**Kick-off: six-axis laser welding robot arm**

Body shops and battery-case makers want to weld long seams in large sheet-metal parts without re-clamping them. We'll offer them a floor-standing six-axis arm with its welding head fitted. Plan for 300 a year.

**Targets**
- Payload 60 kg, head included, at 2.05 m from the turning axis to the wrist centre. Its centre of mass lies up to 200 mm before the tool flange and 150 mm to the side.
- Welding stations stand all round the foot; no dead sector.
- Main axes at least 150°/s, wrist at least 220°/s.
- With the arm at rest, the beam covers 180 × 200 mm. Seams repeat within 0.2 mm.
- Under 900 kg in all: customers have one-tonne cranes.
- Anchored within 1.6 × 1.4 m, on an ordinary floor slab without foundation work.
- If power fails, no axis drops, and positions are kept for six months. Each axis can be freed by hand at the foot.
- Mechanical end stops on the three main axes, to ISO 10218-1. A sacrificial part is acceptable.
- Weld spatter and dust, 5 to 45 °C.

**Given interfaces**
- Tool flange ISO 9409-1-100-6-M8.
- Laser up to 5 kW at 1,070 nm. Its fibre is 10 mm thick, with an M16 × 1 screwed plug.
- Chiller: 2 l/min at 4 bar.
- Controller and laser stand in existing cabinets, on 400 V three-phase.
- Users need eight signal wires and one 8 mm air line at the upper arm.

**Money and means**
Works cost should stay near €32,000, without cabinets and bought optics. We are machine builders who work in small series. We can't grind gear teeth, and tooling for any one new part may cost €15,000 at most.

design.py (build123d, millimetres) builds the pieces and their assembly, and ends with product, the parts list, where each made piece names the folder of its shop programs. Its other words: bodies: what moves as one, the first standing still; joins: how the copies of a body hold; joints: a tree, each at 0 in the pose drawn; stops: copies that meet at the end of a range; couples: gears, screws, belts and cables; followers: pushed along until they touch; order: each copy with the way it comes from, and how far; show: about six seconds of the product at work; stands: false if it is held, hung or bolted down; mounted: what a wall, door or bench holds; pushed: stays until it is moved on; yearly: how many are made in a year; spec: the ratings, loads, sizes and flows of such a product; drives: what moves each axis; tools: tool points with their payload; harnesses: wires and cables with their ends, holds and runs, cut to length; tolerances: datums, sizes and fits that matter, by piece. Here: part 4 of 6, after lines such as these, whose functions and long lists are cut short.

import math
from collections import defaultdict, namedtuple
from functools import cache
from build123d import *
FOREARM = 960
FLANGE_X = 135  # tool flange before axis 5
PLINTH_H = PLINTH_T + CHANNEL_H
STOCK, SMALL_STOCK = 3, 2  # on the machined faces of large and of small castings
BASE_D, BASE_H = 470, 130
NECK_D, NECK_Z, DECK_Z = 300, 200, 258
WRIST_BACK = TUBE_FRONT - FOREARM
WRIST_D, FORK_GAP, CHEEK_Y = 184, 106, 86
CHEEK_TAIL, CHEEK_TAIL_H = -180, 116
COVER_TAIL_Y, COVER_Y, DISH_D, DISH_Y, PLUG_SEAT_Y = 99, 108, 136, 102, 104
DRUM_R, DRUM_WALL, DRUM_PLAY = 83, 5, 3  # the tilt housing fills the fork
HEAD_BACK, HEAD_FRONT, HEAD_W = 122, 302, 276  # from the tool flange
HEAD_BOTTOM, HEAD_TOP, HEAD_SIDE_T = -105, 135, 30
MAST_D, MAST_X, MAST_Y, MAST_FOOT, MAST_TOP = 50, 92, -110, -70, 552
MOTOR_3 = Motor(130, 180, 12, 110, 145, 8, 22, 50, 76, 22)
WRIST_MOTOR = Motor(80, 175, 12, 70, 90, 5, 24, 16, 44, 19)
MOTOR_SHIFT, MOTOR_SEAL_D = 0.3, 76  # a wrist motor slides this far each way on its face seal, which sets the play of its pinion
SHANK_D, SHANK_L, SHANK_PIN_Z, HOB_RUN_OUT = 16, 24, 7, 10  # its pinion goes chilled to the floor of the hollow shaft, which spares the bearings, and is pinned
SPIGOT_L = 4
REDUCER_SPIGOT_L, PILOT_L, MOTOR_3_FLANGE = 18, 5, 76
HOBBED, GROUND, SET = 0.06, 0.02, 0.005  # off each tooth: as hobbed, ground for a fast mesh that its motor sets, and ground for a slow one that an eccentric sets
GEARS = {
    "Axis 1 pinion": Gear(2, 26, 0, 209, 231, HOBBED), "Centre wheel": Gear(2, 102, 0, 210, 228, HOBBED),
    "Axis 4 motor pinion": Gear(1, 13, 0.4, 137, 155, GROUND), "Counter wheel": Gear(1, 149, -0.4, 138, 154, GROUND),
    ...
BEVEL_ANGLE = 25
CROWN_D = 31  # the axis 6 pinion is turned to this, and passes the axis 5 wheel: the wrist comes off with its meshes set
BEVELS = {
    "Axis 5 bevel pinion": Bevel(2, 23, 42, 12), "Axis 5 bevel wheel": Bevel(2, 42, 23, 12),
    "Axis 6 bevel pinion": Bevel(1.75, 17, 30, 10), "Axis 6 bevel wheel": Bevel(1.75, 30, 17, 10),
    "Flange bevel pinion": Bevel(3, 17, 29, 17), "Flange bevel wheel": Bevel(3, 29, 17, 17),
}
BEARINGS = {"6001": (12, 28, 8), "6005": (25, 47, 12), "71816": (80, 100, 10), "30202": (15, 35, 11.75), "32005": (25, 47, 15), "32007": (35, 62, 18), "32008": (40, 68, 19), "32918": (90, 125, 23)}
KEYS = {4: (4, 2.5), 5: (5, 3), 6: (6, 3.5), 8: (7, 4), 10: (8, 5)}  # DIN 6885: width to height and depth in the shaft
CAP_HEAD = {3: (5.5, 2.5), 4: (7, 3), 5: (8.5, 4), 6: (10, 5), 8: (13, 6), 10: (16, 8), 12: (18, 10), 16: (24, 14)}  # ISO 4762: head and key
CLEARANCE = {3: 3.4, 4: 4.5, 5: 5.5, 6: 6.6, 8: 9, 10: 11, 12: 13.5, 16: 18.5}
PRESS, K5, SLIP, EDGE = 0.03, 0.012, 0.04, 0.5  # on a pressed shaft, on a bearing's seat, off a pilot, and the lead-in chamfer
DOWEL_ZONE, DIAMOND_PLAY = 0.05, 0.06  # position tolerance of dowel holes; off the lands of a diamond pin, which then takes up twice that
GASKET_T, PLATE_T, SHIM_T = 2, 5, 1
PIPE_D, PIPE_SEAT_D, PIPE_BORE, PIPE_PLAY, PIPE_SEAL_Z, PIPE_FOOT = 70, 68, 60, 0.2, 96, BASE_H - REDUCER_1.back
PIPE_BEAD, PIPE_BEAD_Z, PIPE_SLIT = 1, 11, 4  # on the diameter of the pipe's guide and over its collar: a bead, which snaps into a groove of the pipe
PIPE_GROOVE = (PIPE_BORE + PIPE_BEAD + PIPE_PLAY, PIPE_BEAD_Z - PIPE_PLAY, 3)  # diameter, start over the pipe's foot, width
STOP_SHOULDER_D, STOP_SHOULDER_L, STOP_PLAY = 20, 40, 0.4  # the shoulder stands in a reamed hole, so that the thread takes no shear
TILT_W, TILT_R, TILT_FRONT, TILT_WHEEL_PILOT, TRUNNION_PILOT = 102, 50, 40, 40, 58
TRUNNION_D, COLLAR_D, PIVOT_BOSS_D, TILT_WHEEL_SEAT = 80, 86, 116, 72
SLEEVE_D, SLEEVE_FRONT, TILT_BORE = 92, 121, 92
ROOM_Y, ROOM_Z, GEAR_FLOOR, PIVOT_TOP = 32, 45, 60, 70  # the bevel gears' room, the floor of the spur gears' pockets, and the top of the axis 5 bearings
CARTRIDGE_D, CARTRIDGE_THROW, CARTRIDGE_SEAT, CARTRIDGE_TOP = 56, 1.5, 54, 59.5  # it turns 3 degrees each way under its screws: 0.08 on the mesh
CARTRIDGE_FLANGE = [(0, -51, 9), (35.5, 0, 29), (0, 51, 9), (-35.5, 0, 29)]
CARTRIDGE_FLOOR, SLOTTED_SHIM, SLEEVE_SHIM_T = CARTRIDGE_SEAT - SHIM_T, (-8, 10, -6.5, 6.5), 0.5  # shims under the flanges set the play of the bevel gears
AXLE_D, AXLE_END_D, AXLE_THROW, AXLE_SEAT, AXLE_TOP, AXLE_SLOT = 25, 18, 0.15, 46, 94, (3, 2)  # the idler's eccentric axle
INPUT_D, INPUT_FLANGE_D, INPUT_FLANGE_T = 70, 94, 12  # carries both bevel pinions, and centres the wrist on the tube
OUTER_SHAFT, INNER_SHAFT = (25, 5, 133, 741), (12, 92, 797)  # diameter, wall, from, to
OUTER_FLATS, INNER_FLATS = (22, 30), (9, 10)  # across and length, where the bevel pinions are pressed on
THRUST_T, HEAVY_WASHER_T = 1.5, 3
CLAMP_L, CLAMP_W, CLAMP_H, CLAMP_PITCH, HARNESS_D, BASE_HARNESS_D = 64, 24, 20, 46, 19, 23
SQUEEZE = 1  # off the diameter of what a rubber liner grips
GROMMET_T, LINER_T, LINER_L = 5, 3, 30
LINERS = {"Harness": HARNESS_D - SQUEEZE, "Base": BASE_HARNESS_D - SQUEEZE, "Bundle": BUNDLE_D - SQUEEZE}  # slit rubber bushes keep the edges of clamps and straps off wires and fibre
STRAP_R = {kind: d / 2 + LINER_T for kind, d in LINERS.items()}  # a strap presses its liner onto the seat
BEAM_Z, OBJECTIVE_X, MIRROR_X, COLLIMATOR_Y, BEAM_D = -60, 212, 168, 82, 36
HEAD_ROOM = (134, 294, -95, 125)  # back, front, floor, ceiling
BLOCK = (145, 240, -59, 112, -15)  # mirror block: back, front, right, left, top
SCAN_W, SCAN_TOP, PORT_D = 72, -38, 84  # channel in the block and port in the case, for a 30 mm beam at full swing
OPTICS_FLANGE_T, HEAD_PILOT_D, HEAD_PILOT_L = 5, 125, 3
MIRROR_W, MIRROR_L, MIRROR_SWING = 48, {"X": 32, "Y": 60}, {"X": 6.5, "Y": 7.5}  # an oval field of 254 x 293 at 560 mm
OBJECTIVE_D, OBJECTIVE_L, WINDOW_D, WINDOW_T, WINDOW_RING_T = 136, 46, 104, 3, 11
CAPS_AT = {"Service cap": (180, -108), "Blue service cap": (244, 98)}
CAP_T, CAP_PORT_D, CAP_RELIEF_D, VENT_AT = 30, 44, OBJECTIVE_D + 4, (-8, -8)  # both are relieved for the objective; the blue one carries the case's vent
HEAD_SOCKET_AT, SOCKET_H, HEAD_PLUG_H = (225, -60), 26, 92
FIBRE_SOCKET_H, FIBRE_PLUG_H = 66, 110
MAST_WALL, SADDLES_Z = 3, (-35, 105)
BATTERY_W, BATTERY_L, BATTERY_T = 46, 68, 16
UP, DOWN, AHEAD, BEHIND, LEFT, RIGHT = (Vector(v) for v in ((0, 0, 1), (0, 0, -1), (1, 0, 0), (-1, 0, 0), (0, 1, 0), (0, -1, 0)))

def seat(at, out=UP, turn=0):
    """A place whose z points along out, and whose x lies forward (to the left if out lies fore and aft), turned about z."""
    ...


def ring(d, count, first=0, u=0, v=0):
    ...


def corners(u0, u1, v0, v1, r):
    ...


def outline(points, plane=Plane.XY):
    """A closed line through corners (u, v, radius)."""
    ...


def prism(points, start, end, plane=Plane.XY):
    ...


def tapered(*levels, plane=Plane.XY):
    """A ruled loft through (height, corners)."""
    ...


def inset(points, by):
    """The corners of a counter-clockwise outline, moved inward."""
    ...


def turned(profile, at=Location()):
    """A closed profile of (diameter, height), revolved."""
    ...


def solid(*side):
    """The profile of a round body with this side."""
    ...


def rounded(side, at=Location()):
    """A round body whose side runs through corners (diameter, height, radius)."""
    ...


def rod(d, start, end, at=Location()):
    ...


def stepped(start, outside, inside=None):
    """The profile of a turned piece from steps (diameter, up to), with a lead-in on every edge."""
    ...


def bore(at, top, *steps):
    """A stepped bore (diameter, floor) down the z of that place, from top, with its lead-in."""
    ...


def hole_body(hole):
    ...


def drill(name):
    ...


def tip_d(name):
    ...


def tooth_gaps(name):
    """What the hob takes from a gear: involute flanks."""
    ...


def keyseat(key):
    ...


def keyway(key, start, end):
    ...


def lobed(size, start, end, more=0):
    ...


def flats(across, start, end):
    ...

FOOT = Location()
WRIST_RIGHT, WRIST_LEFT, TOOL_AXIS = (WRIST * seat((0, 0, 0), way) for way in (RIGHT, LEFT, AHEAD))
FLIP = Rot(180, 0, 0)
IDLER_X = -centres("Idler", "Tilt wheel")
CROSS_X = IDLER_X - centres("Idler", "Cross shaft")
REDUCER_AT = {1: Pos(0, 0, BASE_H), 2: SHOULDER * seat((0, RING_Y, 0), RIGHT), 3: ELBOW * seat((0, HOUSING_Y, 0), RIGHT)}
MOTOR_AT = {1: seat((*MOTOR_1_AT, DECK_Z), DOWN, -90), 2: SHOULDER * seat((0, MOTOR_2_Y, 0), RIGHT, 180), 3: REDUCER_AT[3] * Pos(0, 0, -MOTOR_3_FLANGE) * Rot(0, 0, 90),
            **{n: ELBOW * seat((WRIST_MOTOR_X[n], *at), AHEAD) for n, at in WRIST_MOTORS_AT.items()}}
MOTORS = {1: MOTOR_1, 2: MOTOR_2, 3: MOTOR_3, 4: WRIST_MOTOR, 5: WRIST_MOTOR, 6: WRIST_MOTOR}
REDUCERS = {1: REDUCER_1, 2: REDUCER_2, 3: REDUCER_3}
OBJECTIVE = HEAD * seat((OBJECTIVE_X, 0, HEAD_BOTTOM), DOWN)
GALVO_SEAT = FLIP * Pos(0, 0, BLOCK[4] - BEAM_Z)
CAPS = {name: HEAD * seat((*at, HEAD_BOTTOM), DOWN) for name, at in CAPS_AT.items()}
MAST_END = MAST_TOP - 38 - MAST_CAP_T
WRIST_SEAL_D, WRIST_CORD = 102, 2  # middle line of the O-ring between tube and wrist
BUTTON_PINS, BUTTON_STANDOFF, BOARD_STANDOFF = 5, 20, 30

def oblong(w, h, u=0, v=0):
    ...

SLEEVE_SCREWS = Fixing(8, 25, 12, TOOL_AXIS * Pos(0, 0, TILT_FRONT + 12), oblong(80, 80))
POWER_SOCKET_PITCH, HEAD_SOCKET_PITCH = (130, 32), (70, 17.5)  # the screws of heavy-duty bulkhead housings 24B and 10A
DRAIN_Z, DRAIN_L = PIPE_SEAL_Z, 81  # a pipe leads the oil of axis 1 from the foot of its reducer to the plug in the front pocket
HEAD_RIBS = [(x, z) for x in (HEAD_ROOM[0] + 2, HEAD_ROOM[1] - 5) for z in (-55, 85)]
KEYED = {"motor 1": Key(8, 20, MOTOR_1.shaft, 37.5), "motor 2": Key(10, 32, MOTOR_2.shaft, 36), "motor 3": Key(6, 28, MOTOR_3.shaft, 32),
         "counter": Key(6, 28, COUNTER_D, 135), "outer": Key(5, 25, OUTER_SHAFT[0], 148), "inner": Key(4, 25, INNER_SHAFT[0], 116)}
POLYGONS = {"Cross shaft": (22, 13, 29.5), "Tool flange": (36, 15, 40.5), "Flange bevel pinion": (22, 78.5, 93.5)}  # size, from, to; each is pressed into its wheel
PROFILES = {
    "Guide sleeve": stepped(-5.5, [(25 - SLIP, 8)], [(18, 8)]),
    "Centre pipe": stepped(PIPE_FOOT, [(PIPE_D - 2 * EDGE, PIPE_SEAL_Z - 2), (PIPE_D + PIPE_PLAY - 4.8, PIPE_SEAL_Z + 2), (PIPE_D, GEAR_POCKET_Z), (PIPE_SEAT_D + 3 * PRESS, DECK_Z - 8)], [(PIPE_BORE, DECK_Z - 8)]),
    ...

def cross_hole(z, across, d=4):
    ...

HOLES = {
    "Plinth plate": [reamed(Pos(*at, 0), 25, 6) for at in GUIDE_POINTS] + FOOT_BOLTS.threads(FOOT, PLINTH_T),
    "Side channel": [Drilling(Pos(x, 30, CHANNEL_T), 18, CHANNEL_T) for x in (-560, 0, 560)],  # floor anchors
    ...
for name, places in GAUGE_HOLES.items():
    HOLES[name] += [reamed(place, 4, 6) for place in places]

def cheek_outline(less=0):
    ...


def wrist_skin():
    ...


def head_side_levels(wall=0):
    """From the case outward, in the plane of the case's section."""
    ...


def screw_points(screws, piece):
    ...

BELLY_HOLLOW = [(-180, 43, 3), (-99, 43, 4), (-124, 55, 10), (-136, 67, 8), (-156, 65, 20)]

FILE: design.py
@cache
def wrist_room():
    with BuildPart() as room:
        side = [(WRIST_BACK + INPUT_FLANGE_T - STOCK, ROOM_Z, 0), (-104, ROOM_Z, 10), (-92, 26, 10), (-95, 0, 40)]
        add(prism([(x, -z, r) for x, z, r in side] + side[-2::-1], -ROOM_Y, ROOM_Y, Plane.XZ))
        for up in (-1, 1):  # the belly's hollows
            add(prism([(x, up * z, r) for x, z, r in BELLY_HOLLOW], -AXLE_SEAT, AXLE_SEAT, Plane.XZ))
        add(rod(INPUT_FLANGE_D - 2 * STOCK, WRIST_BACK - 10, WRIST_BACK + INPUT_FLANGE_T - 2, seat((0, 0, 0), AHEAD)))
        for way in (RIGHT, LEFT):
            side = seat((0, 0, 0), way)
            extrude(Plane(side).offset(GEAR_FLOOR + STOCK + 2) * gear_pocket(STOCK - 1), CHEEK_Y + 2 - GEAR_FLOOR, dir=way)  # the floor's stock feeds the boss
            add(side * Pos(0, 0, GEAR_FLOOR) * make_ring(PIVOT_CORE_D, PIVOT_BOSS_D + 2 * STOCK, PIVOT_TOP + STOCK - GEAR_FLOOR), mode=Mode.SUBTRACT)
            add(rod(PIVOT_CORE_D, FORK_GAP / 2 - 1, PIVOT_TOP, side))
            add(rod(CARTRIDGE_D - 2 * STOCK, ROOM_Y - 1, PIVOT_TOP, side * Pos(CROSS_X, CARTRIDGE_THROW)))
    return room.part


def cartridge_pocket(stock=0):
    """Room for the flange, and two bays from which the shims slide under it."""
    with BuildSketch() as pocket:
        with Locations((CROSS_X, CARTRIDGE_THROW)):
            add([Face(outline(inset(points, stock))) for points in CARTRIDGE_POCKET])
    return pocket.face()


def gear_pocket(stock=0):
    with BuildSketch() as pocket:
        for x, name in ((0, "Tilt wheel"), (IDLER_X, "Idler")):
            with Locations((x, 0)):
                Circle(tip_d(name) / 2 + 2 - stock)
        add(cartridge_pocket(stock))
        with Locations((CROSS_X, CARTRIDGE_THROW)):
            add(Face(outline(inset(JOINED_BAYS, stock))))
    return pocket.face()


BAY_X, BAY_IN, BAY_OUT, BAY_R = (-10, 37), 25, 45, 8.5  # from the cartridge's axis
CARTRIDGE_POCKET = [[(0, -55, 14), (37.5, 0, 30.5), (0, 55, 14), (-37.5, 0, 30.5)], corners(*BAY_X, BAY_IN, BAY_OUT, BAY_R), corners(*BAY_X, -BAY_OUT, -BAY_IN, BAY_R)]
JOINED_BAYS = corners(*BAY_X, -BAY_OUT, BAY_OUT, BAY_R)  # above the gears' floor, both bays open into the idler's pocket
PIVOT_SEAT_D, PIVOT_SEAL_D = BEARINGS["71816"][1] + SLIP / 2, 95
PIVOT_CORE_D = PIVOT_SEAL_D - 2 * STOCK
WRIST_PILOT = (seat((WRIST_BACK, 0, 0), BEHIND), 0, (INPUT_FLANGE_D, -INPUT_FLANGE_T - 1))

def cheek_bores(way):
    side = seat((0, 0, 0), way)
    return [(side, PIVOT_TOP, (PIVOT_SEAT_D, GEAR_FLOOR), (PIVOT_SEAL_D, FORK_GAP / 2 - 1)), (side * Pos(IDLER_X, AXLE_THROW), GEAR_FLOOR, (AXLE_END_D, AXLE_SEAT)),
            (side * Pos(CROSS_X, CARTRIDGE_THROW), CARTRIDGE_FLOOR, (CARTRIDGE_D, ROOM_Y - EDGE))]


def make_wrist_housing():
    with BuildPart() as wrist:
        add(wrist_skin())
        add(wrist_room(), mode=Mode.SUBTRACT)
        split(bisect_by=Plane.YZ.offset(WRIST_BACK))
        for way in (RIGHT, LEFT):
            side = Plane(seat((0, 0, 0), way))
            add(prism(corners(CHEEK_TAIL - 1, 100, -100, 100, 0), CHEEK_Y, CHEEK_Y + 20, side), mode=Mode.SUBTRACT)
            add(Solid.extrude(side.offset(GEAR_FLOOR) * gear_pocket(), way * (CHEEK_Y - GEAR_FLOOR)).cut(rod(PIVOT_BOSS_D, 0, PIVOT_TOP, side.location)), mode=Mode.SUBTRACT)
            add(Solid.extrude(side.offset(CARTRIDGE_FLOOR) * cartridge_pocket(), way * (GEAR_FLOOR - CARTRIDGE_FLOOR)), mode=Mode.SUBTRACT)
            add([bore(*seat_) for seat_ in cheek_bores(way)], mode=Mode.SUBTRACT)
        add(bore(*WRIST_PILOT), mode=Mode.SUBTRACT)
        add(seat((WRIST_BACK, 0, 0), AHEAD) * make_ring(WRIST_SEAL_D - 1.5 * WRIST_CORD, WRIST_SEAL_D + 1.5 * WRIST_CORD, 0.8 * WRIST_CORD), mode=Mode.SUBTRACT)
        drill("Wrist housing")
    return wrist.part


AXLE_BORE = (Pos(IDLER_X, AXLE_THROW) * FLIP, -CHEEK_Y, (AXLE_END_D, -AXLE_TOP))
COVER_FOOT, COVER_CEILING, COVER_ROOM_D = CHEEK_Y - SMALL_STOCK, 96, 152
COVER_BORES = {"Right wrist cover": [AXLE_BORE], "Left wrist cover": [(FLIP, -COVER_CEILING, (36, -99), (12, -103)), AXLE_BORE]}  # the left one clears the pinion's end screw


@cache
def cover_skin():
    """Both covers come from one pattern."""
    with BuildPart() as skin:
        extrude(Plane.XY.offset(COVER_FOOT) * cheek_outline(), COVER_TAIL_Y - COVER_FOOT, dir=UP, taper=3)
        fillet(skin.edges().group_by(Axis.Z)[-1], 6)
        add(rounded([(WRIST_D + 0.6, COVER_FOOT, 0), (WRIST_D - 2, COVER_Y, 7), (DISH_D, COVER_Y, 5), (DISH_D - 14, DISH_Y, 6), (58, DISH_Y, 8), (42, PLUG_SEAT_Y + 2, 8)]))
    return skin.part


def cover_room():
    return rounded([(COVER_ROOM_D, COVER_FOOT - 1, 0), (COVER_ROOM_D - 6, COVER_CEILING, 6)])


def wrist_cover(name):
    with BuildPart() as cover:
        add(cover_skin())
        add(cover_room(), mode=Mode.SUBTRACT)
        split(bisect_by=Plane.XY.offset(CHEEK_Y))
        add([bore(*seat_) for seat_ in COVER_BORES[name]], mode=Mode.SUBTRACT)
        drill(name)
    return cover.part


def make_right_wrist_cover():
    return wrist_cover("Right wrist cover")


def make_left_wrist_cover():
    return wrist_cover("Left wrist cover")


TILT_LIP, TILT_NOTCH = TILT_FRONT + 12, corners(-TILT_R - 1, TILT_R + 1, -TILT_W, TILT_W, 0)  # the sleeve's flange lies sunk in the drum
TILT_BORES = [(seat((0, 0, 0), AHEAD, 90), TILT_FRONT, (TILT_BORE, 18), (82, 16), (68, -2)),  # the sleeve's bore opens into the hub's
              *((seat((0, 0, 0), way), TILT_W / 2, (d, floor)) for way, d, floor in ((RIGHT, TILT_WHEEL_PILOT, 26), (LEFT, TRUNNION_PILOT, 25)))]


def tilt_pocket():
    with BuildSketch() as pocket:
        Circle(DRUM_R - DRUM_WALL - 1)
        add(Face(outline([(-44, -54, 43), (TILT_LIP, -54, 0), (TILT_LIP, 54, 0), (-44, 54, 53)])), mode=Mode.SUBTRACT)
        add(Face(outline(corners(-DRUM_R, 30, DRUM_WALL / 2, DRUM_R, 0))), mode=Mode.INTERSECT)
        fillet([v for v in pocket.vertices() if v.X > 29 or v.Y < DRUM_WALL], 6)
    return pocket.face()


@cache
def tilt_skin():
    half = TILT_W / 2 + SMALL_STOCK
    with BuildPart() as skin:
        add(turned(solid((2 * DRUM_R - 2, -half), (2 * DRUM_R, 0), (2 * DRUM_R - 2, half)), seat((0, 0, 0), LEFT)))
        add(prism([(TILT_LIP - 1, -half, 0), (TILT_LIP, 0, 0), (TILT_LIP - 1, half, 0), (DRUM_R + 1, half, 0), (DRUM_R + 1, -half, 0)], -DRUM_R, DRUM_R), mode=Mode.SUBTRACT)
        pocket = extrude(Plane.XZ.offset(half) * tilt_pocket(), half - DRUM_WALL / 2, dir=LEFT, taper=1.2, mode=Mode.PRIVATE)
        for upper in (pocket, pocket.mirror(Plane.XZ)):
            add([upper, upper.mirror(Plane.XY)], mode=Mode.SUBTRACT)
    return skin.part


def tilt_room():
    with BuildPart() as room:
        add(turned(solid((TILT_BORE - 2 * STOCK, TILT_LIP + 5), (TILT_BORE - 2 * STOCK, 24), (62, 14), (62, 0)), seat((0, 0, 0), AHEAD, 90)))
        add(prism([(-36, -23, 20), (8, -23, 0), (8, 23, 0), (-36, 23, 20)], -19, 19, Plane.XZ))
    return room.part


def make_tilt_housing():
    with BuildPart() as tilt:
        add(tilt_skin())
        add(tilt_room(), mode=Mode.SUBTRACT)
        Box(3 * DRUM_R, TILT_W, 3 * DRUM_R, mode=Mode.INTERSECT)
        add(TILT_BORES[0][0] * prism(TILT_NOTCH, TILT_FRONT, DRUM_R), mode=Mode.SUBTRACT)
        for seat_ in TILT_BORES:
            add(bore(*seat_), mode=Mode.SUBTRACT)
        drill("Tilt housing")
    return tilt.part


SLEEVE_FLANGE = corners(-TILT_W / 2, TILT_W / 2, -TILT_R, TILT_R, 10)


def make_sleeve_shim():
    with BuildPart() as shim:
        with BuildSketch():
            add(Face(outline(SLEEVE_FLANGE)))
            Circle((TILT_BORE + EDGE) / 2, mode=Mode.SUBTRACT)
            with Locations(*screw_points(SLEEVE_SCREWS, TOOL_AXIS)):
                Circle(CLEARANCE[SLEEVE_SCREWS.size] / 2, mode=Mode.SUBTRACT)
        extrude(amount=SLEEVE_SHIM_T)
    return shim.part


def make_bearing_sleeve():
    with BuildPart() as sleeve:
        add(turned(PROFILES["Bearing sleeve"]))
        add(prism(SLEEVE_FLANGE, 0, FLANGE_X), mode=Mode.INTERSECT)
        drill("Bearing sleeve")
    return sleeve.part


# ================================================================ turned pieces and gears
KEYSEATS = {"Countershaft": ["counter"]}
KEYWAYS = {"Axis 1 pinion": "motor 1", "Counter wheel": "counter", "Outer shaft wheel": "outer", "Inner shaft wheel": "inner"}


def turned_piece(name):
    """The profile revolved, then its teeth, keyseats, keyway, polygon and holes."""
    heights = [z for _, z in PROFILES[name]]
    with BuildPart() as piece:
        add(turned(PROFILES[name]))
        if name in GEARS:
            add(tooth_gaps(name), mode=Mode.SUBTRACT)
        for key in KEYSEATS.get(name, ()):
            add(keyseat(KEYED[key]), mode=Mode.SUBTRACT)
        if name in KEYWAYS:
            add(keyway(KEYED[KEYWAYS[name]], min(heights), max(heights)), mode=Mode.SUBTRACT)
        if name in POLYGONS:
            size, start, end = POLYGONS[name]
            add(rod(2 * size, start, end).cut(lobed(size, start, end, PRESS / 2)), mode=Mode.SUBTRACT)
        if name in HOLES:
            drill(name)
    return piece.part


def make_guide_sleeve():
    return turned_piece("Guide sleeve")


def make_centre_pipe():
    d, start, width = PIPE_GROOVE
    with BuildPart() as pipe:
        add(turned(PROFILES["Centre pipe"]))
        add(rod(d, start, start + width, Pos(0, 0, PIPE_FOOT)), mode=Mode.SUBTRACT)
    return pipe.part


def make_pipe_guide():
    """A bell mouth, on which the harness slides. The slit lets it be pinched in and out by hand, and takes up its growth when warm."""
    with BuildPart() as guide:
        add(turned(PROFILES["Pipe guide"]))
        add(prism(corners(0, PIPE_D, -PIPE_SLIT / 2, PIPE_SLIT / 2, 0), 0, BASE_H), mode=Mode.SUBTRACT)
    return guide.part


def make_pipe_bush():
    """The upper bell mouth; the harness turns freely in it."""
    return turned_piece("Pipe bush")


def make_pipe_cap():
    """Slit, to go loosely round the harness's sleeve; it keeps dirt out of the base."""
    with BuildPart() as cap:
        with BuildSketch():
            Circle((PIPE_SEAT_D + SQUEEZE) / 2)
            Circle(BASE_HARNESS_D / 2 + 2, mode=Mode.SUBTRACT)
            with PolarLocations(0, 3):
                Rectangle(PIPE_BORE - 8, 0.5, mode=Mode.SUBTRACT)  # its lips give way
            Rectangle(PIPE_SEAT_D, 0.5, align=(Align.MIN, Align.CENTER), mode=Mode.SUBTRACT)
        extrude(amount=GROMMET_T)
    return cap.part


def make_axis_1_pinion():
    return turned_piece("Axis 1 pinion")


def make_centre_wheel():
    return turned_piece("Centre wheel")


def make_axis_4_motor_pinion():
    return turned_piece("Axis 4 motor pinion")


def make_axis_5_motor_pinion():
    return turned_piece("Axis 5 motor pinion")


def make_axis_6_motor_pinion():
    return turned_piece("Axis 6 motor pinion")


def make_countershaft():
    return turned_piece("Countershaft")


def make_counter_wheel():
    return turned_piece("Counter wheel")


def make_axis_4_wheel():
    return turned_piece("Axis 4 wheel")


def make_outer_shaft_wheel():
    return turned_piece("Outer shaft wheel")


def make_inner_shaft_wheel():
    return turned_piece("Inner shaft wheel")


def make_input_cartridge():
    return turned_piece("Input cartridge")


def make_cross_cartridge():
    with BuildPart() as outside:
        with Locations((0, CARTRIDGE_THROW)):
            add(rod(CARTRIDGE_D - SLIP / 4, 0, CARTRIDGE_SEAT))
            add(prism(CARTRIDGE_FLANGE, CARTRIDGE_SEAT, CARTRIDGE_TOP))
    with BuildPart() as cartridge:
        add(turned(PROFILES["Cross cartridge"]))
        add(outside.part, mode=Mode.INTERSECT)
        drill("Cross cartridge")
    return cartridge.part


def make_cross_shaft():
    return turned_piece("Cross shaft")


def make_idler():
    return turned_piece("Idler")


def make_idler_axle():
    """A screwdriver turns it until the idler has no play on the wheel; its screw then clamps it."""
    wide, deep = AXLE_SLOT
    with BuildPart() as axle:
        add(turned(PROFILES["Idler axle"]))
        add(Pos(0, -AXLE_THROW, GEAR_FLOOR) * make_ring(AXLE_D, 2 * AXLE_D, CHEEK_Y - GEAR_FLOOR), mode=Mode.SUBTRACT)
        add(prism(corners(-AXLE_D, AXLE_D, -wide / 2, wide / 2, 0), AXLE_TOP - EDGE - deep, AXLE_TOP), mode=Mode.SUBTRACT)
        drill("Idler axle")
    return axle.part


def make_tilt_hub():
    return turned_piece("Tilt hub")


def make_tilt_wheel():
    return turned_piece("Tilt wheel")


def make_axis_6_wheel():
    with BuildPart() as wheel:
        add(turned_piece("Axis 6 wheel"))
        add(lobed(POLYGONS["Flange bevel pinion"][0], 0, COVER_Y), mode=Mode.SUBTRACT)
    return wheel.part


def make_trunnion():
    return turned_piece("Trunnion")


def make_tool_flange():
    return turned_piece("Tool flange")


def make_clamp_disc():
    return turned_piece("Clamp disc")


def make_head_adapter():
    return turned_piece("Head adapter")


def make_window_ring():
    return turned_piece("Window ring")


def service_cap(name):
    with BuildPart() as cap:
        add(turned_piece(name))
        add(rod(CAP_RELIEF_D, 0, CAP_T, CAPS[name].inverse() * OBJECTIVE), mode=Mode.SUBTRACT)
    return cap.part


def make_service_cap():
    return service_cap("Service cap")


def make_blue_service_cap():
    return service_cap("Blue service cap")


def make_mast_cap():
    return turned_piece("Mast cap")


# ================================================================ scan head
def head_case_section():
    with BuildSketch() as section:
        add(Face(outline(corners(HEAD_BACK, HEAD_FRONT, HEAD_BOTTOM, HEAD_TOP, 5)), [outline(corners(*HEAD_ROOM, 5))]))
        with Locations(*HEAD_RIBS):
            Circle(7)
        with Locations((HEAD_FRONT, HEAD_TOP - 8), (HEAD_FRONT, HEAD_BOTTOM + 8)):  # seams of the front
            Rectangle(2, 2, mode=Mode.SUBTRACT)
    return section.face()


def make_head_gasket():
    with BuildPart() as gasket:
        with BuildSketch():
            add(head_case_section())
            with Locations(*HEAD_RIBS):
                Circle(CLEARANCE[5] / 2, mode=Mode.SUBTRACT)
        extrude(amount=GASKET_T)
    return gasket.part


HEAD_PILOT = (seat((HEAD_BACK, 0, 0), BEHIND), 0, (HEAD_PILOT_D, -HEAD_PILOT_L - 1))
HEAD_PORTS = [(seat((OBJECTIVE_X, 0, HEAD_BOTTOM), DOWN), PORT_D), *((seat((*at, HEAD_BOTTOM), DOWN), CAP_PORT_D) for at in CAPS_AT.values()), (Pos(MIRROR_X, COLLIMATOR_Y, HEAD_TOP), 48)]
HEAD_SOCKET_PORT = [(*at, 6) for at in (oblong(24, 57.5, *HEAD_SOCKET_AT)[k] for k in (0, 2, 3, 1))]
HEAD_RECESSES, HEAD_RECESS_T = [corners(-134, -104, 98, 124, 3), corners(-134, -110, -88, -80, 3)], 2  # in the right corners of the front


def make_head_case():
    with BuildPart() as case:
        extrude(Plane.XZ * head_case_section(), HEAD_W / 2, both=True)
        add([bore(place, 0, (d, -10.5)) for place, d in HEAD_PORTS], mode=Mode.SUBTRACT)
        add(bore(*HEAD_PILOT), mode=Mode.SUBTRACT)
        add(prism(HEAD_SOCKET_PORT, HEAD_ROOM[3], HEAD_TOP), mode=Mode.SUBTRACT)
        add([prism(points, HEAD_FRONT - HEAD_RECESS_T, HEAD_FRONT, Plane.YZ) for points in HEAD_RECESSES], mode=Mode.SUBTRACT)
        drill("Head case")
    return case.part


def head_side_casting():
    with BuildPart() as room:
        add(tapered(*head_side_levels(5)))
        for x, z in HEAD_RIBS:  # screw bosses
            add(prism(corners(x - 8 - 20 * (x < OBJECTIVE_X), x + 8 + 20 * (x > OBJECTIVE_X), z - 8, z + 8, 7), -12, HEAD_SIDE_T), mode=Mode.SUBTRACT)
    return tapered(*head_side_levels()), room.part


def make_head_side_cover():
    skin, room = head_side_casting()
    with BuildPart() as cover:
        add(skin)
        add(room, mode=Mode.SUBTRACT)
        split(bisect_by=Plane.XY)
        drill("Head side cover")
    return cover.part


# the beam's way through the mirror block: mouth and depth of each bore
BEAM_BORES = [(Pos(MIRROR_X, COLLIMATOR_Y, BLOCK[4]), 32, BLOCK[4] - BEAM_Z), (Pos(MIRROR_X, 0, BLOCK[4]), BEAM_D, BLOCK[4] - SCAN_TOP + 1),
              (seat((OBJECTIVE_X, BLOCK[2], BEAM_Z), RIGHT), BEAM_D, 1 - BLOCK[2] - SCAN_W / 2), (seat((MIRROR_X, BLOCK[3], BEAM_Z), LEFT), BEAM_D, 1 + BLOCK[3] - SCAN_W / 2)]
MIRROR_SLOT, MIRROR_SLOT_TURN = corners(-MIRROR_W / 2 - 2, MIRROR_W / 2 + 2, -5.5, 5.5, 5.4), Rot(0, 0, -45)  # the mirrors pass through it


def make_mirror_block():
    with BuildPart() as block:
        add(prism(corners(*BLOCK[:4], 0), HEAD_ROOM[2], BLOCK[4]))
        for place, d, depth in BEAM_BORES:
            add(rod(d, -depth, 0, place), mode=Mode.SUBTRACT)
        for place, _, depth in BEAM_BORES[1:3]:
            add(place * MIRROR_SLOT_TURN * prism(MIRROR_SLOT, -depth, 0), mode=Mode.SUBTRACT)
        add(prism(corners(*BLOCK[:2], -SCAN_W / 2, SCAN_W / 2, 0), HEAD_ROOM[2], SCAN_TOP), mode=Mode.SUBTRACT)
        drill("Mirror block")
    return block.part


def make_mast():
    with BuildPart() as mast:
        with BuildSketch(Plane.XY.offset(MAST_FOOT)):
            Circle(MAST_D / 2)
            Circle(MAST_D / 2 - MAST_WALL, mode=Mode.SUBTRACT)
        extrude(amount=MAST_END - MAST_FOOT)
        drill("Mast")
    return mast.part


SADDLE, SADDLE_H = corners(18, HEAD_BACK - MAST_X, -21, 21, 1), 24


def make_mast_saddle():
    with BuildPart() as saddle:
        add(prism(SADDLE, -SADDLE_H / 2, SADDLE_H / 2))
        Cylinder(MAST_D / 2, 30, mode=Mode.SUBTRACT)
        drill("Mast saddle")
    return saddle.part


# ================================================================ bought parts
def hexagon(across, start, end):
    return prism([(*at, 0) for at in ring(across / math.cos(math.pi / 6), 6)], start, end)


def make_cap_screw(size, length):
    head, key = CAP_HEAD[size]
    with BuildPart() as screw:
        add(turned(solid((size - 1, -length), (size, 0.5 - length), (size, 0), (head, 0), (head, 0.9 * size), (head - 0.2 * size, size))))
        add(hexagon(key, 0.45 * size, size), mode=Mode.SUBTRACT)
    return screw.part


def make_shoulder_screw():
    with BuildPart() as screw:
        add(turned(solid((16, -22), (16, 0), (STOP_SHOULDER_D - SLIP / 2, 0), (STOP_SHOULDER_D - SLIP / 2, STOP_SHOULDER_L), (30, STOP_SHOULDER_L), (30, STOP_SHOULDER_L + 14))))
        add(hexagon(10, STOP_SHOULDER_L + 5, STOP_SHOULDER_L + 14), mode=Mode.SUBTRACT)
    return screw.part


def make_hex_screw(size, length):
    with BuildPart() as screw:
        add(turned(solid((size - 1, -length), (size, 0.5 - length), (size, 0))))
        add(hexagon(2 * size - 2, 0, size / 2 + 1))
    return screw.part


def make_button_screw(size, length):
    with BuildPart() as screw:
        add(turned(solid((size - 1, -length), (size, 0.5 - length), (size, 0), (1.75 * size, 0), (1.75 * size, 0.5), (1.4 * size, 0.33 * size), (0.8 * size, 0.55 * size))))
        add(hexagon(size - 2, 0.2 * size, size), mode=Mode.SUBTRACT)
    return screw.part


def make_drain_gland():
    with BuildPart() as gland:
        add(turned(solid((20, -8), (20, 0), (30, 0), (30, 2))))
        add(hexagon(24, 2, 8))
        add(rod(12, -8, 8), mode=Mode.SUBTRACT)
    return gland.part


def make_drain_pipe():
    with BuildPart() as pipe:
        add(turned(solid((9, -6.5), (10, -6), (10, 0), (12, 0), (12, DRAIN_L))))
        add(hexagon(17, DRAIN_L - 13, DRAIN_L))
        add(turned(solid((6, -7), (6, DRAIN_L - 10), (12, DRAIN_L - 10), (12, DRAIN_L))), mode=Mode.SUBTRACT)
    return pipe.part


def make_set_screw(size, length):
    with BuildPart() as screw:
        add(turned(solid((size - 2, -length), (size, 1 - length), (size, 0))))
        add(hexagon(size / 2, -3.5, 0), mode=Mode.SUBTRACT)
    return screw.part


def make_oil_plug():
    with BuildPart() as plug:
        add(turned(solid((12, -8), (12, 0), (17, 0), (17, 3))))
        add(hexagon(6, -3, 3), mode=Mode.SUBTRACT)
    return plug.part


def make_tube_plug():
    return turned(stepped(-3, [(MAST_D, 0), (MAST_D - 2 * MAST_WALL + 2 * PRESS, 14)], [(0, 0), (MAST_D - 2 * MAST_WALL - 4, 14)]))


def make_ring(inside, outside, width):
    return turned([(inside, 0), (outside, 0), (outside, width), (inside, width)])


def make_slotted_shim():
    with BuildPart() as shim:
        add(prism(corners(*SLOTTED_SHIM, 1), 0, SHIM_T))
        add(prism(corners(-20, 3.2, -3.2, 3.2, 3.1), 0, SHIM_T), mode=Mode.SUBTRACT)
    return shim.part


def make_liner(kind):
    return make_ring(LINERS[kind], 2 * STRAP_R[kind] + 0.4, LINER_L)


def make_pin(d, length):
    return turned(solid((d - 0.8, 0), (d, 0.4), (d, length - 0.4), (d - 0.8, length)))


def make_diamond_pin(d, length):
    """Its shank is pressed in; its upper end is relieved along x."""
    with BuildPart() as pin:
        add(turned(stepped(0, [(d + PRESS / 2, length / 2 - 1), (d - DIAMOND_PLAY, length)])))
        with PolarLocations(0, 2):
            add(prism([(0.3 * d, 0, 0), (0.1 * d, -0.55 * d, 0), (d, -0.55 * d, 0), (d, 0.55 * d, 0), (0.1 * d, 0.55 * d, 0)], length / 2, length), mode=Mode.SUBTRACT)
    return pin.part


def make_key(width, length):
    with BuildPart() as key:
        with BuildSketch():
            SlotOverall(length, width)
        extrude(amount=KEYS[width][0])
    return key.part


def make_standoff(length):
    with BuildPart() as standoff:
        add(hexagon(5.5, 0, length))
        add(rod(3, -PLATE_T, 0))
        add(rod(3, length - 7, length), mode=Mode.SUBTRACT)
    return standoff.part


def make_lock_nut(thread):
    with BuildPart() as nut:
        add(hexagon(thread + 3, -3, 0))
        add(rod(thread, -3, 0), mode=Mode.SUBTRACT)
    return nut.part


def make_bearing_ring(name, outer):
    """Balls go with the outer ring, taper rollers with the inner; a taper bearing's cup has its back at z = 0."""
    d, outside, w = BEARINGS[name]
    at = lambda share: d + share * (outside - d)
    if not name.startswith("3"):
        return turned(stepped(0, [(outside, w)], [(at(0.7), 0.5), (at(0.3) + 0.06, w - 0.5), (at(0.7), w)]) if outer else stepped(0, [(at(0.3), w)], [(d, w)]))
    if outer:
        return turned([(at(0.62), 0), (outside - 1, 0), (outside, 0.5), (outside, 0.78 * w), (at(0.88), 0.78 * w)])
    return turned([(d, 0), (at(0.5), 0), (at(0.65) - 0.06, 0.09 * w), (at(0.88) - 0.06, 0.78 * w), (at(0.45), 0.9 * w), (at(0.45), w), (d + 1, w), (d, w - 0.5)])


# taper roller bearing 30202, to its data sheet
TAPER_BORE = 15  # bore
TAPER_OD = 35  # outside diameter
TAPER_T = 11.75  # width in all, back to back
TAPER_B = 11  # width of the inner ring
TAPER_CW = 10  # width of the outer ring
TAPER_RI = 0.6  # inner ring: corner radius at the back, smallest
TAPER_RO = 0.6  # outer ring: corner radius at the back, smallest
TAPER_ROLLER = 4.7  # roller diameter, middle
TAPER_N = 14  # rollers
TAPER_ANGLE = 13.134  # outer raceway from the axis
TAPER_LEAN = 11.067  # roller axis from the shaft's axis
TAPER_APEX = -57.987  # height where the cones meet
TAPER_S = 65.118  # from there to the roller's middle


def make_taper_outer_ring():
    slope = math.tan(math.radians(TAPER_ANGLE))
    with BuildPart() as ring:
        Cylinder(TAPER_OD / 2, TAPER_CW, align=(Align.CENTER, Align.CENTER, Align.MIN))
        fillet(ring.edges().filter_by(GeomType.CIRCLE).sort_by(Axis.Z)[0], TAPER_RO)
        Cone(0.04 - TAPER_APEX * slope, 0.04 + (TAPER_CW - TAPER_APEX) * slope, TAPER_CW, align=(Align.CENTER, Align.CENTER, Align.MIN), mode=Mode.SUBTRACT)
    return ring.part


def make_taper_inner_ring():
    half = math.radians(TAPER_ANGLE - TAPER_LEAN)  # the roller's own taper
    slope = math.tan(math.radians(TAPER_LEAN) - half)
    long = 0.68 * TAPER_B
    low, high = TAPER_T - 0.87 * TAPER_B, TAPER_T - 0.19 * TAPER_B  # the raceway lies between two ribs
    r_low, r_high = (low - TAPER_APEX) * slope + 0.05, (high - TAPER_APEX) * slope + 0.05
    cage = (TAPER_BORE + TAPER_OD) / 4 + 0.2 * TAPER_ROLLER
    flare = 0.41 * TAPER_B * math.tan(math.radians(TAPER_LEAN))
    with BuildPart() as ring:
        with Locations((0, 0, (low + high) / 2)):
            Cone(cage - flare, cage + flare, 0.82 * TAPER_B)
            Cone(cage - flare - 0.12 * TAPER_ROLLER, cage + flare - 0.12 * TAPER_ROLLER, 0.82 * TAPER_B, mode=Mode.SUBTRACT)
        with Locations(*[Rot(0, 0, 360 * k / TAPER_N) * Pos(0, 0, TAPER_APEX) * Rot(0, TAPER_LEAN, 0) * Pos(0, 0, TAPER_S) for k in range(TAPER_N)]):
            Cone((TAPER_S - long / 2) * math.tan(half), (TAPER_S + long / 2) * math.tan(half), long)
        with BuildSketch(Plane.XZ):
            Polygon((TAPER_BORE / 2, TAPER_T - TAPER_B), (r_low + 0.12 * TAPER_ROLLER, TAPER_T - TAPER_B), (r_low + 0.12 * TAPER_ROLLER, low), (r_low, low), (r_high, high),
                    (r_high + 0.35 * TAPER_ROLLER, high), (r_high + 0.35 * TAPER_ROLLER, TAPER_T), (TAPER_BORE / 2, TAPER_T), align=None)
        revolve(axis=Axis.Z)
        fillet(ring.edges().filter_by(GeomType.CIRCLE).group_by(Axis.Z)[-1].sort_by(SortBy.RADIUS)[0], TAPER_RI)
    return ring.part


def make_shaft_seal(d, outside, w):
    """Its open side, at z = w, faces the oil."""
    k = min(1, (outside - d) / 15)
    return turned([(d + 2 * k, 0), (outside, 0), (outside, w), (outside - 3 * k, w), (outside - 3 * k, 1.5 * k), (d + 5 * k, 1.5 * k), (d + 5 * k, w - k), (d + 1.5 * k, w - k), (d, w - 2 * k), (d, w - 2.5 * k)])


def make_o_ring(spigot, cord):
    """Stretched into the groove of a spigot, with its free cord: groove and bore squeeze it by a fifth."""
    with BuildPart() as seal:
        Torus(spigot / 2 - 0.4 * cord, cord / 2)
    return seal.part


def make_wrist_seal():
    with BuildPart() as seal:
        Torus(WRIST_SEAL_D / 2, WRIST_CORD / 2)
    return seal.part


def make_shaft_nut():
    with BuildPart() as nut:
        add(turned(stepped(0, [(52, 8)], [(35, 8)])))
        with PolarLocations(26, 4):
            Box(4, 5, 20, mode=Mode.SUBTRACT)
    return nut.part


def o_ring_groove(spigot, cord, z):
    return Pos(0, 0, z - 0.65 * cord) * make_ring(spigot - 1.6 * cord, spigot + 1, 1.3 * cord)


def motor_sockets(m):
    """Mouths of the power and the resolver socket: on the end of the small motors, on the side of the others."""
    if m is WRIST_MOTOR:
        return [seat((0, v, -m.length - 6), DOWN) for v in (-14, 14)]
    return [seat((m.side / 2 + 8, v, 24 - m.length), AHEAD) for v in (-20, 20)]


def motor_bays(m):
    """Where the winding, the brake and the resolver end, behind the flange."""
    return 62 - m.length, 30 - m.length, 12 - m.length


def make_motor_stator(m):
    half, room = m.side / 2, m.side - 34 + m.screw
    winding, brake, resolver = motor_bays(m)
    with BuildPart() as motor:
        add(prism(corners(-half, half, -half, half, m.side / 12), -m.length, 0))
        chamfer(motor.edges().group_by(Axis.Z)[0], 4)
        reach = m.circle / math.sqrt(8) - CAP_HEAD[m.screw][0] / 2 - 2
        with PolarLocations(0, 4):
            add(prism(corners(reach, m.side, reach, m.side, m.screw + 1), -m.length, -m.flange), mode=Mode.SUBTRACT)  # way for the screws
            add(tapered((half - 2, corners(8 - reach, reach - 8, 56 - m.length, -m.flange - 14, 4)), (half + 1, corners(5 - reach, reach - 5, 53 - m.length, -m.flange - 11, 6)), plane=Plane.YZ), mode=Mode.SUBTRACT)
        add(prism(corners(-m.side, m.side, -m.side, m.side, 0), 46 - m.length, 47.5 - m.length).cut(prism(corners(1 - half, half - 1, 1 - half, half - 1, 0), -m.length, 0)), mode=Mode.SUBTRACT)  # seam of the end cap
        add(turned(solid((m.spigot - SLIP, 0), (m.spigot - SLIP, SPIGOT_L - 0.4), (m.spigot - 1, SPIGOT_L))))
        if m is not WRIST_MOTOR:
            add(o_ring_groove(m.spigot, 1.5, SPIGOT_L / 2), mode=Mode.SUBTRACT)
        add([rod(24, -9, 0, place) for place in motor_sockets(m)])
        add([rod(CLEARANCE[m.screw] + 2 * MOTOR_SHIFT * (m is WRIST_MOTOR), -m.flange, 0, Pos(*at)) for at in ring(m.circle, 4, 45)], mode=Mode.SUBTRACT)
        journal, tail = m.shaft + 0.06, m.tail + 0.06
        add(turned(solid((journal, SPIGOT_L), (journal, -18), (m.rotor + 1, -18), (m.rotor + 1, winding), (tail, winding), (tail, winding - 8), (room, winding - 8), (room, brake), (44, brake), (44, resolver - 2))), mode=Mode.SUBTRACT)
    return motor.part


def make_motor_rotor(m, key=None):
    winding, _, resolver = motor_bays(m)
    with BuildPart() as rotor:
        add(turned(stepped(resolver, [(m.tail, winding + 0.05), (m.rotor, -18.05), (m.shaft, m.shaft_l)]), Rot(0, 0, 90)))
        if key:
            add(keyseat(KEYED[key]), mode=Mode.SUBTRACT)
        else:  # hollow end for a shank pinion
            add(bore(FOOT, m.shaft_l, (SHANK_D, m.shaft_l - SHANK_L)), mode=Mode.SUBTRACT)
            add(hole_body(cross_hole(SHANK_PIN_Z, m.shaft + 1)[0]), mode=Mode.SUBTRACT)
    return rotor.part


def make_motor_brake(m):
    winding, brake, _ = motor_bays(m)
    return turned(stepped(brake, [(m.side - 34 + m.screw, winding - 8)], [(m.tail + 1, winding - 8)]))


def make_motor_resolver(m):
    _, brake, resolver = motor_bays(m)
    return turned(stepped(resolver, [(44, brake)], [(m.tail + 1, brake)]))

def make_reducer_case(n):
    r = REDUCERS[n]
    back = MOTOR_3_FLANGE if n == 3 else r.back
    inside = [(MOTOR_3.spigot, -r.back - 2)] * (n == 3) + [(r.output - 8, -24)] * (n == 1) + [(r.output + 0.06, -10), (r.output - 8, 20), (r.output + 0.06, r.face - 2)]
    with BuildPart() as case:
        add(turned(stepped(-back, [(r.body - 10, -REDUCER_SPIGOT_L), (r.body - SLIP, 0), (r.flange, r.flange_t), (NECK_D if n == 1 else r.body, r.face - 2)], inside)))
        if n == 1:  # its flange sweeps up into the neck
            add(rounded([(r.flange + 2, -back, 0), (r.flange + 2, 6, 0), (NECK_D + 0.02, 22, 16), (NECK_D + 0.02, r.face, 0)]), mode=Mode.INTERSECT)
        add(o_ring_groove(r.body, 3, -REDUCER_SPIGOT_L / 2), mode=Mode.SUBTRACT)
        drill(f"Reducer {n} case")
    return case.part


def reducer_input_steps(n):
    """Start and steps of the input gear, from the motor's side."""
    m, r = MOTORS[n], REDUCERS[n]
    start = (REDUCER_AT[n].inverse() * MOTOR_AT[n]).position.Z
    return start + 12, [(r.sleeve, start + m.shaft_l + 10), (r.sleeve - 16, 10)], [(m.shaft + SLIP / 4, start + m.shaft_l + 0.05), (0, 10)]


def make_reducer_output(n):
    r = REDUCERS[n]
    outside = [(r.output - 8.06, -23.97)] * (n == 1) + [(r.output, -10.03), (r.output - 8.06, 20.03), (r.output, r.face), (r.pilot - SLIP, r.face + PILOT_L)]
    if n == 1:
        inside = [(PIPE_D + PIPE_PLAY, 0), (r.sleeve + 0.06, 20), (r.sleeve + 10, 30), (r.sleeve + 0.06, 62), (132, r.face), (r.pilot - 14, r.face + PILOT_L)]
    else:
        inside = [(d + 0.06, to + 0.05) for d, to in reducer_input_steps(n)[1]] + [(0, r.face + PILOT_L)]
    with BuildPart() as output:
        add(turned(stepped(-r.back, outside, inside)))
        if n == 1:
            add(o_ring_groove(r.pilot, 2, r.face + PILOT_L / 2), mode=Mode.SUBTRACT)
        drill(f"Reducer {n} output")
    return output.part


def make_reducer_input(n):
    r = REDUCERS[n]
    with BuildPart() as gear:
        if n == 1:
            add(turned(stepped(0.5, [(r.sleeve, 20.03), (r.sleeve + 9, 29.97), (r.sleeve, 63), (130, 80), (r.sleeve - SLIP, 85)], [(PIPE_D + 3, 85)])))
            drill("Reducer 1 input")
        else:
            start, outside, inside = reducer_input_steps(n)
            add(turned(stepped(start, outside, inside)))
            add(keyway(KEYED[f"motor {n}"], start, inside[0][1]), mode=Mode.SUBTRACT)
    return gear.part


# each blank from behind its teeth round to their front: (diameter, distance from the apex)
BEVEL_BLANKS = {
    "Axis 5 bevel pinion": [(42, 44), (42, 46), (35 + K5, 46), (35 + K5, 85), (35, 85), (35, 104), (18, 104), (18, 29 + THRUST_T), (24, 29 + THRUST_T)],
    "Axis 5 bevel wheel": [(79, 29), (0, 29), (0, 1), (16, 1), (16, 9), (31, 9), (31, 20), (58, 20)],
    "Axis 6 bevel pinion": [(24, 29), (0, 29), (0, 18.5), (16, 18.5)],
    "Axis 6 bevel wheel": [(48, 22), (34, 22), (34, 29), (0, 29), (0, 1), (16, 1), (16, 9), (31, 9), (31, 12)],
    "Flange bevel pinion": [(42, 46), (25 + K5, 46), (25 + K5, POLYGONS["Flange bevel pinion"][1]), (0, POLYGONS["Flange bevel pinion"][1]), (0, 30.5), (28, 30.5)],
    "Flange bevel wheel": [(80, 34), (50, 34), (50, TILT_FRONT), (0, TILT_FRONT), (0, 14), (50, 14), (50, 20)],
}


def make_bevel(name):
    """The apex is the origin. Straight teeth always thrust toward the bearing behind them."""
    b = BEVELS[name]
    cone, pitch = b.module * math.hypot(b.teeth, b.mate) / 2, math.atan2(b.teeth, b.mate)
    base, module = math.asin(math.sin(pitch) * math.cos(math.radians(BEVEL_ANGLE))), b.module / cone
    root, tip = pitch - 1.2 * module, pitch + module

    def ray(s, slope, turn=0):
        along = Vector(math.sin(slope) * math.cos(turn), math.sin(slope) * math.sin(turn), math.cos(slope))
        return along * (s / along.dot(Vector(math.sin(pitch), 0, math.cos(pitch))))

    def involute(slope):
        slope = max(slope, base + 1e-9)
        return math.acos(math.cos(slope) / math.cos(base)) / math.sin(base) - math.acos(math.tan(base) / math.tan(slope))

    def gap(s):
        slopes = [root + 2.3 * module * k / 4 for k in range(5)]
        flanks = [[ray(s, slope, side * ((math.pi / 2 + SET / b.module) / b.teeth + involute(slope) - involute(pitch))) for slope in slopes] for side in (-1, 1)]
        return Wire([*(Edge.make_three_point_arc(*flanks[0][k:k + 3]) for k in (0, 2)), Edge.make_three_point_arc(flanks[0][-1], ray(s, tip + module / 2), flanks[1][-1]),
                     *(Edge.make_three_point_arc(*flanks[1][::-1][k:k + 3]) for k in (0, 2)), Edge.make_line(flanks[1][0], flanks[0][0])])

    rim = [ray(s, slope) for s, slope in ((cone - b.face, root - 0.1 * module), (cone - b.face, tip), (cone, tip), (cone, root - 0.1 * module))]
    with BuildPart() as gear:
        add(turned([(2 * p.X, p.Z) for p in rim] + BEVEL_BLANKS[name]))
        if name == "Axis 6 bevel pinion":
            add(rod(CROWN_D, 0, cone), mode=Mode.INTERSECT)
        with PolarLocations(0, b.teeth, 180 / b.teeth):
            add(Solid.make_loft([gap(cone - b.face - 1), gap(cone + 4)], ruled=True), mode=Mode.SUBTRACT)
        if name in ("Axis 5 bevel pinion", "Axis 6 bevel pinion"):
            d, across, start = (OUTER_SHAFT[0] - PRESS, OUTER_FLATS[0], FOREARM + CROSS_X - OUTER_SHAFT[3]) if "5" in name else (INNER_SHAFT[0] - PRESS / 2, INNER_FLATS[0], 0)
            add(rod(d, start, 110, Rot(0, 0, 90)).cut(*flats(across - PRESS / 2, 0, 110)), mode=Mode.SUBTRACT)
            back = max(z for _, z in BEVEL_BLANKS[name])
            mouth = prism([(side * (across / 2 + more), back - EDGE + more, 0) for side, more in ((1, -1), (1, 1), (-1, 1), (-1, -1))], -d, d, Plane.XZ)
            add(mouth & turned(solid((d - 2, back - EDGE - 1), (d + 2, back - EDGE + 1))), mode=Mode.SUBTRACT)  # lead-in
        elif name == "Flange bevel pinion":
            add(lobed(*POLYGONS[name], PRESS / 2))
        else:
            size, start, _ = POLYGONS["Tool flange" if name == "Flange bevel wheel" else "Cross shaft"]
            add(lobed(size, start - 1, TILT_FRONT), mode=Mode.SUBTRACT)
        if name in HOLES:
            drill(name)
    return gear.part


def make_power_socket():
    half = POWER_SOCKET_PITCH[0] / 2
    with BuildPart() as socket:
        add(prism(corners(-half - 5, half + 5, -22, 22, 5), 0, 4))
        add(prism(corners(5 - half, half - 5, -21.5, 21.5, 5), 4, 26))
        add(prism(corners(10 - half, half - 10, -16, 16, 6), -14, 0))  # the insert's wiring side
        add([rod(7, -26, 26, seat((x, 0, 17), LEFT)) for x in (20 - half, half - 20)])
        for y in (-24, 22):  # the latch, on its pins
            add(prism([(half - 14, 12, 4), (half - 14, 22, 4), (-half - 4, 26, 4), (-half - 16, 42, 4), (-half - 22, 36, 4), (-half - 8, 12, 4)], y, y + 2, Plane.XZ))
        add(rod(10, -23, 23, seat((-half - 15, 0, 35), LEFT)))
        drill("Power socket")
    return socket.part


PLUG_OUTLINE, PLUG_INSERT = corners(-30.5, 30.5, -14.75, 14.75, 4), corners(-25, 25, -9, 9, 3)


def make_head_socket():
    with BuildPart() as socket:
        add(prism(corners(-40.5, 40.5, -14.75, 14.75, 4), 0, 4))
        add(prism(PLUG_OUTLINE, 4, SOCKET_H))
        add(prism(PLUG_INSERT, -14, 0))  # the insert's wiring side
        add(rod(7, -34, 34, seat((0, 0, 18), AHEAD)))
        add(prism(PLUG_INSERT, SOCKET_H - 12, SOCKET_H), mode=Mode.SUBTRACT)
        for x in (-32, 30.8):  # the lever, on its pins
            add(prism([(-5, 13, 4), (5, 13, 4), (5, 26, 3), (26, 26, 4), (26, 44, 5), (-5, 44, 4)], x, x + 1.2, Plane.YZ))
        add(rod(12, -32, 32, seat((0, 23, 35), AHEAD)))
        drill("Head socket")
    return socket.part


def make_head_plug():
    with BuildPart() as plug:
        add(tapered((0, PLUG_OUTLINE), (14, PLUG_OUTLINE), (68, corners(-28, 28, -14, 14, 6))))
        fillet(plug.edges().group_by(Axis.Z)[-1], 4)
        add(prism(PLUG_INSERT, -11, 0))
        add(hexagon(22, 68, 74))
        add(rounded([(21, 74, 0), (21, HEAD_PLUG_H - 6, 5), (13, HEAD_PLUG_H, 0)]))  # its gland
    return plug.part


def make_fibre_plug():
    with BuildPart() as plug:
        add(turned(solid((16, -30), (16, 0), (25, 0), (25, 14), (21, 14), (21, 60), (23, 60), (23, 72), (18, 72), (13, FIBRE_PLUG_H))))
    return plug.part


def make_vent_plug():
    with BuildPart() as vent:
        add(rod(12, -8, 0))
        add(hexagon(16, 0, 4))
        add(rounded([(16, 4, 0), (16, 20, 3)]))
    return vent.part


def make_nut(size, across, height):
    with BuildPart() as nut:
        add(hexagon(across, 0, height))
        Hole(size / 2)
    return nut.part


def make_water_elbow():
    with BuildPart() as elbow:
        add(rod(10, -7, 0))
        add(hexagon(13, 0, 5))
        add(rod(12, 5, 20))
        add(rod(14, -7, 20, seat((0, 0, 13), AHEAD)))
        add([rod(6, -7, 14), rod(6.5, -4, 20, seat((0, 0, 13), AHEAD))], mode=Mode.SUBTRACT)
    return elbow.part


def make_round_socket(thread, barrel, hose=False):
    with BuildPart() as socket:
        add(hexagon(thread + 4, 0, 4))
        add(turned(solid((thread, -12), (thread, 0), (barrel, 0), (barrel, 18))))
        add(rod(6, -12, 18) if hose else rod(barrel - 4, 8, 18), mode=Mode.SUBTRACT)
    return socket.part


def make_user_socket():
    with BuildPart() as socket:
        add(make_round_socket(16, 14))
        add(Pos(0, 0, -12) * make_ring(8.2, 12, 9), mode=Mode.SUBTRACT)
    return socket.part


def make_brake_button():
    with BuildPart() as button:
        add(turned(solid((10, -PLATE_T - BUTTON_STANDOFF + 1), (10, -14), (12, -14), (12, 0), (14, 0), (14, 1.5), (9, 1.5), (9, 3))))
        add([rod(1, -PLATE_T - BUTTON_STANDOFF - 3, -14, Pos(*at)) for at in ring(BUTTON_PINS, 2)])
    return button.part


def make_battery():
    with BuildPart() as battery:
        add(prism(corners(-BATTERY_W / 2, BATTERY_W / 2, -BATTERY_L / 2, BATTERY_L / 2, 5), 0, BATTERY_T))
        drill("Battery")
    return battery.part


def make_objective():
    with BuildPart() as objective:
        add(turned(stepped(-8, [(PORT_D - 0.1, 0), (OBJECTIVE_D, OBJECTIVE_L)], [(PORT_D - 6, 8), (96, OBJECTIVE_L)])))
        add(o_ring_groove(PORT_D, 2, -4), mode=Mode.SUBTRACT)
        add(turned(solid((14, -2), (14, 8), (10, 8), (10, 18)), seat((OBJECTIVE_D / 2, 0, 14), AHEAD)))  # capped purge port
        drill("Objective")
    return objective.part


def make_objective_lens():
    with BuildPart() as lens:
        with BuildSketch(Plane.XZ):
            with BuildLine():
                Polyline((0, 34), (0, 14), (48, 14), (48, 22))
                RadiusArc((48, 22), (0, 34), -102)
            make_face()
        revolve(axis=Axis.Z)
    return lens.part


COOLING_PORTS = [(0, -26), (0, 26)]


def make_collimator():
    """With the fibre's socket, two water ports and the focus unit."""
    with BuildPart() as unit:
        add(turned(stepped(BLOCK[4] - HEAD_TOP + 2, [(47.9, 0), (76, 7), (44, FIBRE_SOCKET_H - 16), (46, FIBRE_SOCKET_H)], [(32, -60), (0, FIBRE_SOCKET_H)])))
        add(rod(16, FIBRE_SOCKET_H - 31, FIBRE_SOCKET_H), mode=Mode.SUBTRACT)
        add([rod(14, 7, FIBRE_SOCKET_H + 2, Pos(*at)) for at in COOLING_PORTS])
        add(o_ring_groove(48, 2, -5), mode=Mode.SUBTRACT)
        drill("Collimator")
    return unit.part


def optics_flange(place):
    return [rod(42, 0, OPTICS_FLANGE_T, place), place * prism(corners(-7, 7, -29, 34, 6), 0, OPTICS_FLANGE_T)]


def make_galvanometer():
    with BuildPart() as motor:
        add(turned(stepped(-100, [(BEAM_D - SLIP, -20)])))
        add(optics_flange(GALVO_SEAT))
        add(turned(solid((14.06, -90), (14.06, -30), (8.06, -30), (8.06, -20))), mode=Mode.SUBTRACT)
        drill("Galvanometer")
    return motor.part


def make_galvanometer_mirror(name):
    with BuildPart() as rotor:
        add(turned(stepped(-89.95, [(14, -30.05), (8, -15)])))
        add(prism(corners(-MIRROR_W / 2, MIRROR_W / 2, -16, MIRROR_L[name] - 16, 10), -1.5, 1.5, Plane.XZ))
    return rotor.part


def make_fold_mirror():
    with BuildPart() as mirror:
        add(rod(BEAM_D - SLIP, -19, BLOCK[3] - COLLIMATOR_Y))
        split(bisect_by=Plane((0, 0, 0), z_dir=(0, 1, 1)))
        add(optics_flange(Pos(0, 0, BLOCK[3] - COLLIMATOR_Y)))
        drill("Fold mirror")
    return mirror.part


def make_galvanometer_driver():
    with BuildPart() as driver:
        add(prism(corners(-15, 15, -45, 45, 3), 0, 100))
        drill("Galvanometer driver")
    return driver.part


# ================================================================ the copies, in the order in which they are fitted
ROBOT = Pos(0, 0, PLINTH_H) * Rot(0, 0, -90)
# Cap screws are of class 12.9. Thread lock on all screws and nuts, retaining compound on the small bearings, flange sealant on the gear cases' flat joints and under the base's rim,
# heat paste under the head's block and driver, and the oil aren't drawn
PLACES, BODIES, JOINS, BENCHES, HOLDS = defaultdict(list), defaultdict(list, base=[]), [], [[]], {}


def point(place, *at):
    return [round(v, 3) for v in (ROBOT * place * Pos(*at or (0, 0, 0))).position]


def way(place=FOOT, direction=UP):
    return [round(v, 6) for v in (ROBOT * place * Pos(Vector(direction).normalized())).position - (ROBOT * place).position]


def copy(name, body, place):
    PLACES[name].append(ROBOT * place)
    BODIES[body].append(f"{name}-{len(PLACES[name])}")
    return BODIES[body][-1]


def step(names, side, travel=60, **how):
    BENCHES[-1].append({"put": names, **(how or {"from": side, "travel": travel})})
    return names
